Project kick-off: 80 degree diamond turning insert

Shops that turn shafts and flanges on unattended lathes need a replaceable 80 degree diamond insert for the lever-lock holders they already own. It must rough medium carbon steel along a diameter and across a shoulder. Diameters are ground afterwards. We are a cutting tool maker and expect to make 500,000 a year.

The holder is fixed:
- The pocket takes an 80 degree rhombus of 12.7 ±0.08 mm inscribed circle. Its two walls stand square to a flat shim.
- The working tip must sit 4.76 ±0.13 mm above the shim to be at centre height.
- The lever needs a 5.16 ±0.08 mm hole, straight for at least 3 mm, and pulls toward the walls with about 2 kN.
- The holder tips the insert down 6 degrees in both directions. The leading edge meets the work at 95 degrees.

ISO 1832 and ISO 3364 govern these faces.

Targets in use:
- Cuts 1.5 to 3.5 mm deep at 0.22 to 0.30 mm a turn, normally at 200 m/min with spells at 225 m/min.
- Chips break into short pieces over that whole range, because nobody is there to clear them.
- The fillet left in a shoulder is no larger than 0.6 mm radius, so that mating bearings seat.
- Each insert gives at least 40 minutes of cutting at 200 m/min before it is discarded, counted to 0.3 mm of flank wear. Users will not regrind.
- It runs dry or under steady flood coolant.

Two limits on our side: the plant has no chemical vapour deposition furnace, and none is planned. Labour allows no hand fitting of individual pieces.

**Design reasoning**

### What the cut does to the insert

The deepest cut in the brief, 3.5 mm at 0.30 mm a turn, has a chip section of 1.05 mm². At about 2,200 N/mm² for this steel, the main force is 2.3 kN. I want reserve for uneven stock, so the load case is 4 mm at 0.35 mm: 1.4 mm² × 2,200 = 3.1 kN down, with about 1.4 kN of feed force. Both act on the edge, at the rim of the insert. The rake face may reach some 900 °C, an estimate.

The three jobs are therefore to hold a hot edge, to stop the insert tipping over its seat, and to turn the chip before it tangles.

### Four noses from one block

The pocket walls are square to the shim, and the holder's tilt already gives the flanks 6 degrees of clearance. One option is an insert with tapered flanks and one working face. It cuts more freely but has only two 80 degree noses. At an expected 15 minutes a nose, that is 30 minutes, short of the 40 required.

Upright flanks let the insert be turned over. Four noses at 15 minutes give 60 minutes, so both faces are identical.

The shoulder fillet sets the nose radius. The standard sizes on either side of the limit are 0.4 and 0.8 mm, and 0.8 mm breaks it. I take 0.4 mm on all corners. The price is a rough surface: at 0.30 mm feed the ridges are 0.30² / (8 × 0.4) = 0.028 mm high. The later grinding must remove them from the diameters. Shoulders are not down for grinding, so there the ridges stay, and the buyer must be asked whether bearings may seat on them.

### Keeping the spare edges off the shim

If the cutting edges lay level with the seat, the unused ones would press on the shim, and grinding the seats would cut into them. The seats therefore stand 0.1 mm above the edges. Tip to opposite seat is 4.76 mm, as the holder needs, and seat to seat is 4.86 mm.

### A seat that reaches toward the corner

The simplest raised seat is a ring round the hole. At 5 mm outer radius it leaves 1.35 mm for a chip groove at the middle of each flank. The brief's heaviest cut then acts about 3.5 mm outside it and tips the insert with 2.3 kN × 3.5 mm = 8.1 N m. The feed force, pushing about 2 mm above the middle of the pocket wall, returns some 2 N m. Friction at the walls and lever returns perhaps 4 N m. The ring loses.

I split the seat into eight islands on each face and send a narrow rib toward each corner. The 80 degree ribs are 2.7 mm long and taper from 0.8 to 0.75 mm wide on top. They end 2.6 mm behind the tip. Shorter, wider ribs point at the 100 degree corners, and four broad pads lie along the sides. The same cut now acts about 1.6 mm outside the seat and tips with 3.7 N m. In the 3.1 kN load case it is 1.55 mm and 4.8 N m, against an estimated 7 N m of restraint, since the feed force is larger too.

The eight tops total about 26 mm². In the worst case one nose rib carries the whole cutting force: 3,100 N / 2.06 mm² = 1,500 N/mm² on average. That is about a third of what carbide bears in compression. But the cut acts outside the rib, so the rib's outer end is pressed harder than the average, and that peak must be worked out before release.

### A free cut from a tilted insert

A flat face would meet the chip at minus 6 degrees and offer nothing to curl it. I sink a groove behind the edge instead. Its rake face falls at 19 degrees, which leaves about 13 degrees positive after the tilt and a 71 degree wedge of material behind the edge.

The edge itself is rounded to 0.05 mm, and a land 0.2 mm wide, measured from the flank, backs it up. Of that, 0.15 mm stays flat. The groove floor lies 0.3 mm under the edge, and an 0.8 mm radius blends it into the rake face.

Round each 80 degree nose, the full 19 degrees lasts only 0.1 mm behind the land. There the two rake faces meet in a valley that falls at 11 degrees, so the nose cuts less freely than the straight edge.

### Something for every chip to hit

Wide chips run down the groove into the side pads, whose tops come within about 1 mm of the flank. Narrow chips from shallow cuts stay near the nose and could miss them. A low dome ahead of each rib meets these, starting about 1.5 mm behind the tip. Its crest is 0.08 mm below the seat, so it touches neither the shim nor the grinding wheel.

The island walls slope at 40 degrees, with 0.15 mm radii at their roots. These shapes serve both the chip and the press tool.

### Carbide and its skin

High-speed steel softens well below 900 °C. Alumina ceramic stands the heat but is too brittle for a sharp 0.4 mm nose in roughing. I choose tungsten carbide with about 7.5% cobalt for toughness and 5% cubic carbides against wear by hot steel.

The usual heat barrier, alumina over titanium carbonitride, needs the furnace we lack. Physical vapour deposition can lay about 6 microns of aluminium titanium nitride, followed by 1 micron of gold titanium nitride. The gold also makes a used nose easy to see. The coat adds about 0.014 mm across the flanks, well inside the tolerance.

### Pressed to shape, ground only where it sits

Grinding the flanks would mean two million faces a year, and a wheel could not readily form the islands. Powder pressed between two punches round a core rod gives outline, hole and both chip grooves in one stroke. At about 5 seconds each, 500,000 pieces take some 700 press hours.

Pressing asks for no undercuts and no feather edges on the punches. The land provides a flat at the rim. At the hole, a 45 degree lead-in ends in a 0.1 mm flat. Between the two lead-ins the hole stays straight for 3.46 mm. The tools are cut about 1.22 times larger to allow for sintering shrinkage.

Flanks and hole stay as sintered, which ±0.08 mm permits. The island tops carry about 0.15 mm of stock each and are ground flat, with equal stock off both faces.

### From powder to pocket

The order is press, sinter, grind both seats, hone the edges by tumbling, wash, coat and inspect. Honing comes before coating because a coat flakes from a sharp edge. Nothing is bought in as a finished part; shim, lever and screw belong to the holder. At the lathe, the insert drops over the lever onto the shim and the screw draws it against both walls.

### Check against the brief

- **Pocket fit:** met at nominal size, with 12.70 mm inscribed circle, 80 degrees and square flanks. These, the tip height and the hole are the nominal sizes of a CNMG 120404 under ISO 1832 and ISO 3364. The sintered spread is to be tested by gauging.
- **Tip height:** met at nominal size, 4.76 mm. I expect 4.71 to 4.81 mm in production, inside the 4.63 to 4.89 mm allowed, with spare edges 0.05 to 0.15 mm clear of the shim; to be tested.
- **Lever hole:** met at nominal size, 5.16 mm and straight for 3.46 mm, where 3 mm is needed. Its sintered spread is also to be gauged. The stress from the lever's 2 kN pull is still to be calculated.
- **Shoulder fillet:** met; 0.5 mm at the top of the nose tolerance, against a limit of 0.6 mm.
- **Heaviest cut:** to be tested. The edge overhangs its seat, and the margin against tipping relies on estimated friction and a properly tightened lever.
- **Chip breaking:** to be tested at all four corners of the depth and feed range.
- **40 minutes of cutting:** to be tested; 60 expected. The thin vapour coat is the weak spot and will wear sooner at 225 m/min than an alumina stack would.
- **Dry or flooded:** to be tested. Coolant must be steady, because intermittent coolant cracks carbide.
- **Volume:** met for pressing, at some 700 of the 8,760 hours in a year on one press; grinding and coating capacity are to be tested.
- **Plant limits:** met; no hand fitting and no chemical vapour furnace.

design.py (build123d, millimetres) builds the pieces and their assembly, and ends with product, the parts list, where each made piece names the folder of its shop programs. Its other words: bodies: what moves as one, the first standing still; order: each copy with the way it comes from, and how far; stands: false if it is held, hung or bolted down; mounted: what a wall, door or bench holds; part_of: the larger machine; yearly: how many are made in a year; spec: the ratings, loads, sizes and flows of such a product.

FILE: design.py
"""80 degree diamond turning insert, ISO CNMG 120404: coated carbide, with a chipbreaker on both faces."""
from math import cos, radians, sin, tan

from build123d import *


# Standard faces, ISO 1832 and ISO 3364: flanks and seats fit a CNMG 12 pocket, the bore takes its lever
INSCRIBED = 12.7
THICKNESS = 4.76  # from a cutting edge to the opposite seat: it puts the tip at centre height
BORE = 5.16
NOSE_ANGLE = 80
NOSE_R = 0.4  # nose size 04, on all four corners

# Cutting edge and chip groove
EDGE_DROP = 0.1  # under the seat beside it, so that the spare edges clear the shim
HONE = 0.05  # the edge is rounded against chipping
LAND = 0.2
RAKE = 19  # square to the edge, round the noses too; the valley where two rake faces meet is flatter
GROOVE_DEPTH = 0.3  # under the edge
VALLEY_R = 0.1  # where the cone of a nose's rake face ends and the valley begins
FLOOR_CORNER_R = 0.4
FLOOR_BLEND = 0.8

# Lead-in of the bore: a 45 degree cone that ends in a flat
LEAD_IN = 0.3
LEAD_FLAT = 0.1
LEAD_BLEND = 0.3

# Islands, sized on their flat tops, which are the seat
WALL_SLOPE = 40
ISLAND_HEIGHT = 0.55  # its foot lies under the floor
ROOT_R = 0.15
NOSE_RIB = (4.35, 7.05, 0.8, 0.75)  # toward the 80 degree corners: from, to, width at each end
BLUNT_RIB = (4.1, 5.7, 1.15, 0.95)  # toward the 100 degree corners
RIB_CORNER_R = 0.2
TOE_R = 1.6  # a low dome ahead of each rib curls the chips of shallow cuts
TOE_AHEAD = 0.15
TOE_DROP = 0.08
PAD_CORNERS = ((4.75, 1.35), (4.25, 3.55), (1.95, 4.3))  # a side pad's outer corners; its ends point at the bore
PAD_HOLLOW_R = 3.85
PAD_CORNER_R = 0.4

# Heights over the middle plane
SEAT_Z = (THICKNESS + EDGE_DROP) / 2
EDGE_Z = SEAT_Z - EDGE_DROP
FLOOR_Z = EDGE_Z - GROOVE_DEPTH

HALF_NOSE = radians(NOSE_ANGLE / 2)
LENGTH = (INSCRIBED - 2 * NOSE_R) / sin(HALF_NOSE) + 2 * NOSE_R
WIDTH = (INSCRIBED - 2 * NOSE_R) / cos(HALF_NOSE) + 2 * NOSE_R

# The heaviest cut, 4 deep at 0.35 a turn in steel, bears on the land at the middle of its depth
CUT_DEPTH = 4
CUT_AT = Vector(LENGTH / 2 - NOSE_R, 0, THICKNESS) + Vector(NOSE_R - LAND / 2, CUT_DEPTH / 2 - NOSE_R).rotate(Axis.Z, 90 - NOSE_ANGLE / 2)


def rhombus(inset=0.0, corner_r=NOSE_R):
    """The outline, that far inside the flanks, with the noses on the X axis."""
    across = INSCRIBED / 2 - inset
    x, y = across / sin(HALF_NOSE), across / cos(HALF_NOSE)
    with BuildSketch() as outline:
        Polygon((x, 0), (0, y), (-x, 0), (0, -y), align=None)
        fillet(outline.vertices(), corner_r)
    return outline.sketch


def island(top, stock):
    """An island that slopes from under the groove's floor up to that top, and on through the grinding stock."""
    with BuildPart() as raised:
        with BuildSketch(Plane.XY.offset(SEAT_Z - ISLAND_HEIGHT)):
            add(top)
            offset(amount=ISLAND_HEIGHT / tan(radians(WALL_SLOPE)))
        extrude(amount=ISLAND_HEIGHT + stock, taper=90 - WALL_SLOPE)
    return raised.part


def rib(start, end, start_width, end_width, stock):
    """A tapered rib along the X axis, with its domed toe."""
    with BuildSketch() as top:
        Polygon((start, -start_width / 2), (end, -end_width / 2), (end, end_width / 2), (start, start_width / 2), align=None)
        fillet(top.vertices(), RIB_CORNER_R)
    with BuildPart() as toed:
        add(island(top.sketch, stock))
        with Locations((end + TOE_AHEAD, 0, SEAT_Z - TOE_DROP - TOE_R)):
            Sphere(TOE_R, rotation=(0, 0, 180), arc_size1=0, align=None)
    return toed.part


def pad(stock):
    """A side pad, hollow toward the bore."""
    with BuildSketch() as top:
        Polygon((0, 0), *PAD_CORNERS, align=None)
        Circle(PAD_HOLLOW_R, mode=Mode.SUBTRACT)
        fillet(top.vertices(), PAD_CORNER_R)
    return island(top.sketch, stock)


def make_insert(stock=0.0, hone=HONE):
    """The insert about its middle; as sintered it has stock on the seats and no hone."""
    with BuildPart() as insert:
        # Upper half, with its cutting edge
        with BuildSketch():
            add(rhombus())
        extrude(amount=EDGE_Z)
        if hone:
            fillet(insert.edges().group_by(Axis.Z)[-1], hone)

        # Chip groove: from the land, the rake face falls and blends into a flat floor
        fall = tan(radians(RAKE))
        for inset, corner_r in ((LAND, NOSE_R - LAND), (NOSE_R - VALLEY_R, VALLEY_R), (LAND + GROOVE_DEPTH / fall, FLOOR_CORNER_R)):
            with BuildSketch(Plane.XY.offset(EDGE_Z - (inset - LAND) * fall)):
                add(rhombus(inset, corner_r))
        loft(ruled=True, mode=Mode.SUBTRACT)
        fillet(insert.edges(Select.LAST).group_by(Axis.Z)[0], FLOOR_BLEND)

        # A pad along each side, blended into the groove
        add(pad(stock))
        fillet(insert.edges(Select.NEW), ROOT_R)
        for plane in (Plane.ZX, Plane.YZ):
            split(bisect_by=plane)
            mirror(about=plane)

        # A rib toward each corner
        for shape, angle in ((rib(*NOSE_RIB, stock), 0), (rib(*BLUNT_RIB, stock), 90)):
            with PolarLocations(0, 2, angle):
                add(shape)
            fillet(insert.edges(Select.NEW), ROOT_R)

        # Lead-in, rounded at its mouth, and bore
        with Locations((0, 0, FLOOR_Z - LEAD_IN / 2)):
            Cone(BORE / 2 + LEAD_FLAT, BORE / 2 + LEAD_FLAT + LEAD_IN, LEAD_IN, mode=Mode.SUBTRACT)
        fillet(insert.edges(Select.LAST).filter_by(GeomType.CIRCLE).sort_by(SortBy.LENGTH)[-1], LEAD_BLEND)
        Hole(BORE / 2)

        mirror(about=Plane.XY)  # the underside repeats the top
    return insert.part


if __name__ == "__main__":
    insert = make_insert()
    assembly = Compound(children=[
        Location((0, 0, SEAT_Z)) * insert,  # Insert-1
    ])

product = {
    "name": "80 degree diamond turning insert, CNMG 120404",
    "yearly": 500000,
    "pieces": {"Insert": {"folder": "insert", "material": "tungsten carbide", "finish": "#deba54 pvd titanium nitride"}},  # a steel-cutting grade with about 7.5% cobalt and 5% cubic carbides
    "bodies": {"insert": ["Insert-1"]},
    "order": [{"put": ["Insert-1"]}],
    "part_of": "lever-lock turning tool holder",
    "stands": False,
    "mounted": ["Insert-1"],  # in use a lever draws it against two pocket walls and a shim; loose, it lies on its seat
    "spec": {
        "size": [LENGTH, WIDTH, 2 * SEAT_Z],
        "grams": 9,
        "mates": [["Insert-1", "CNMG 12"]],
        "loads": [
            {"on": "Insert-1", "newtons": 3100, "way": [0, 0, -1], "at": list(CUT_AT)},  # main cutting force
            {"on": "Insert-1", "newtons": 1400, "way": [-sin(HALF_NOSE), -cos(HALF_NOSE), 0], "at": list(CUT_AT)},  # feed force
            {"on": "Insert-1", "newtons": 2000, "way": [-1, 0, 0], "at": [-BORE / 2, 0, SEAT_Z]},  # the holder's lever
        ],
    },
}
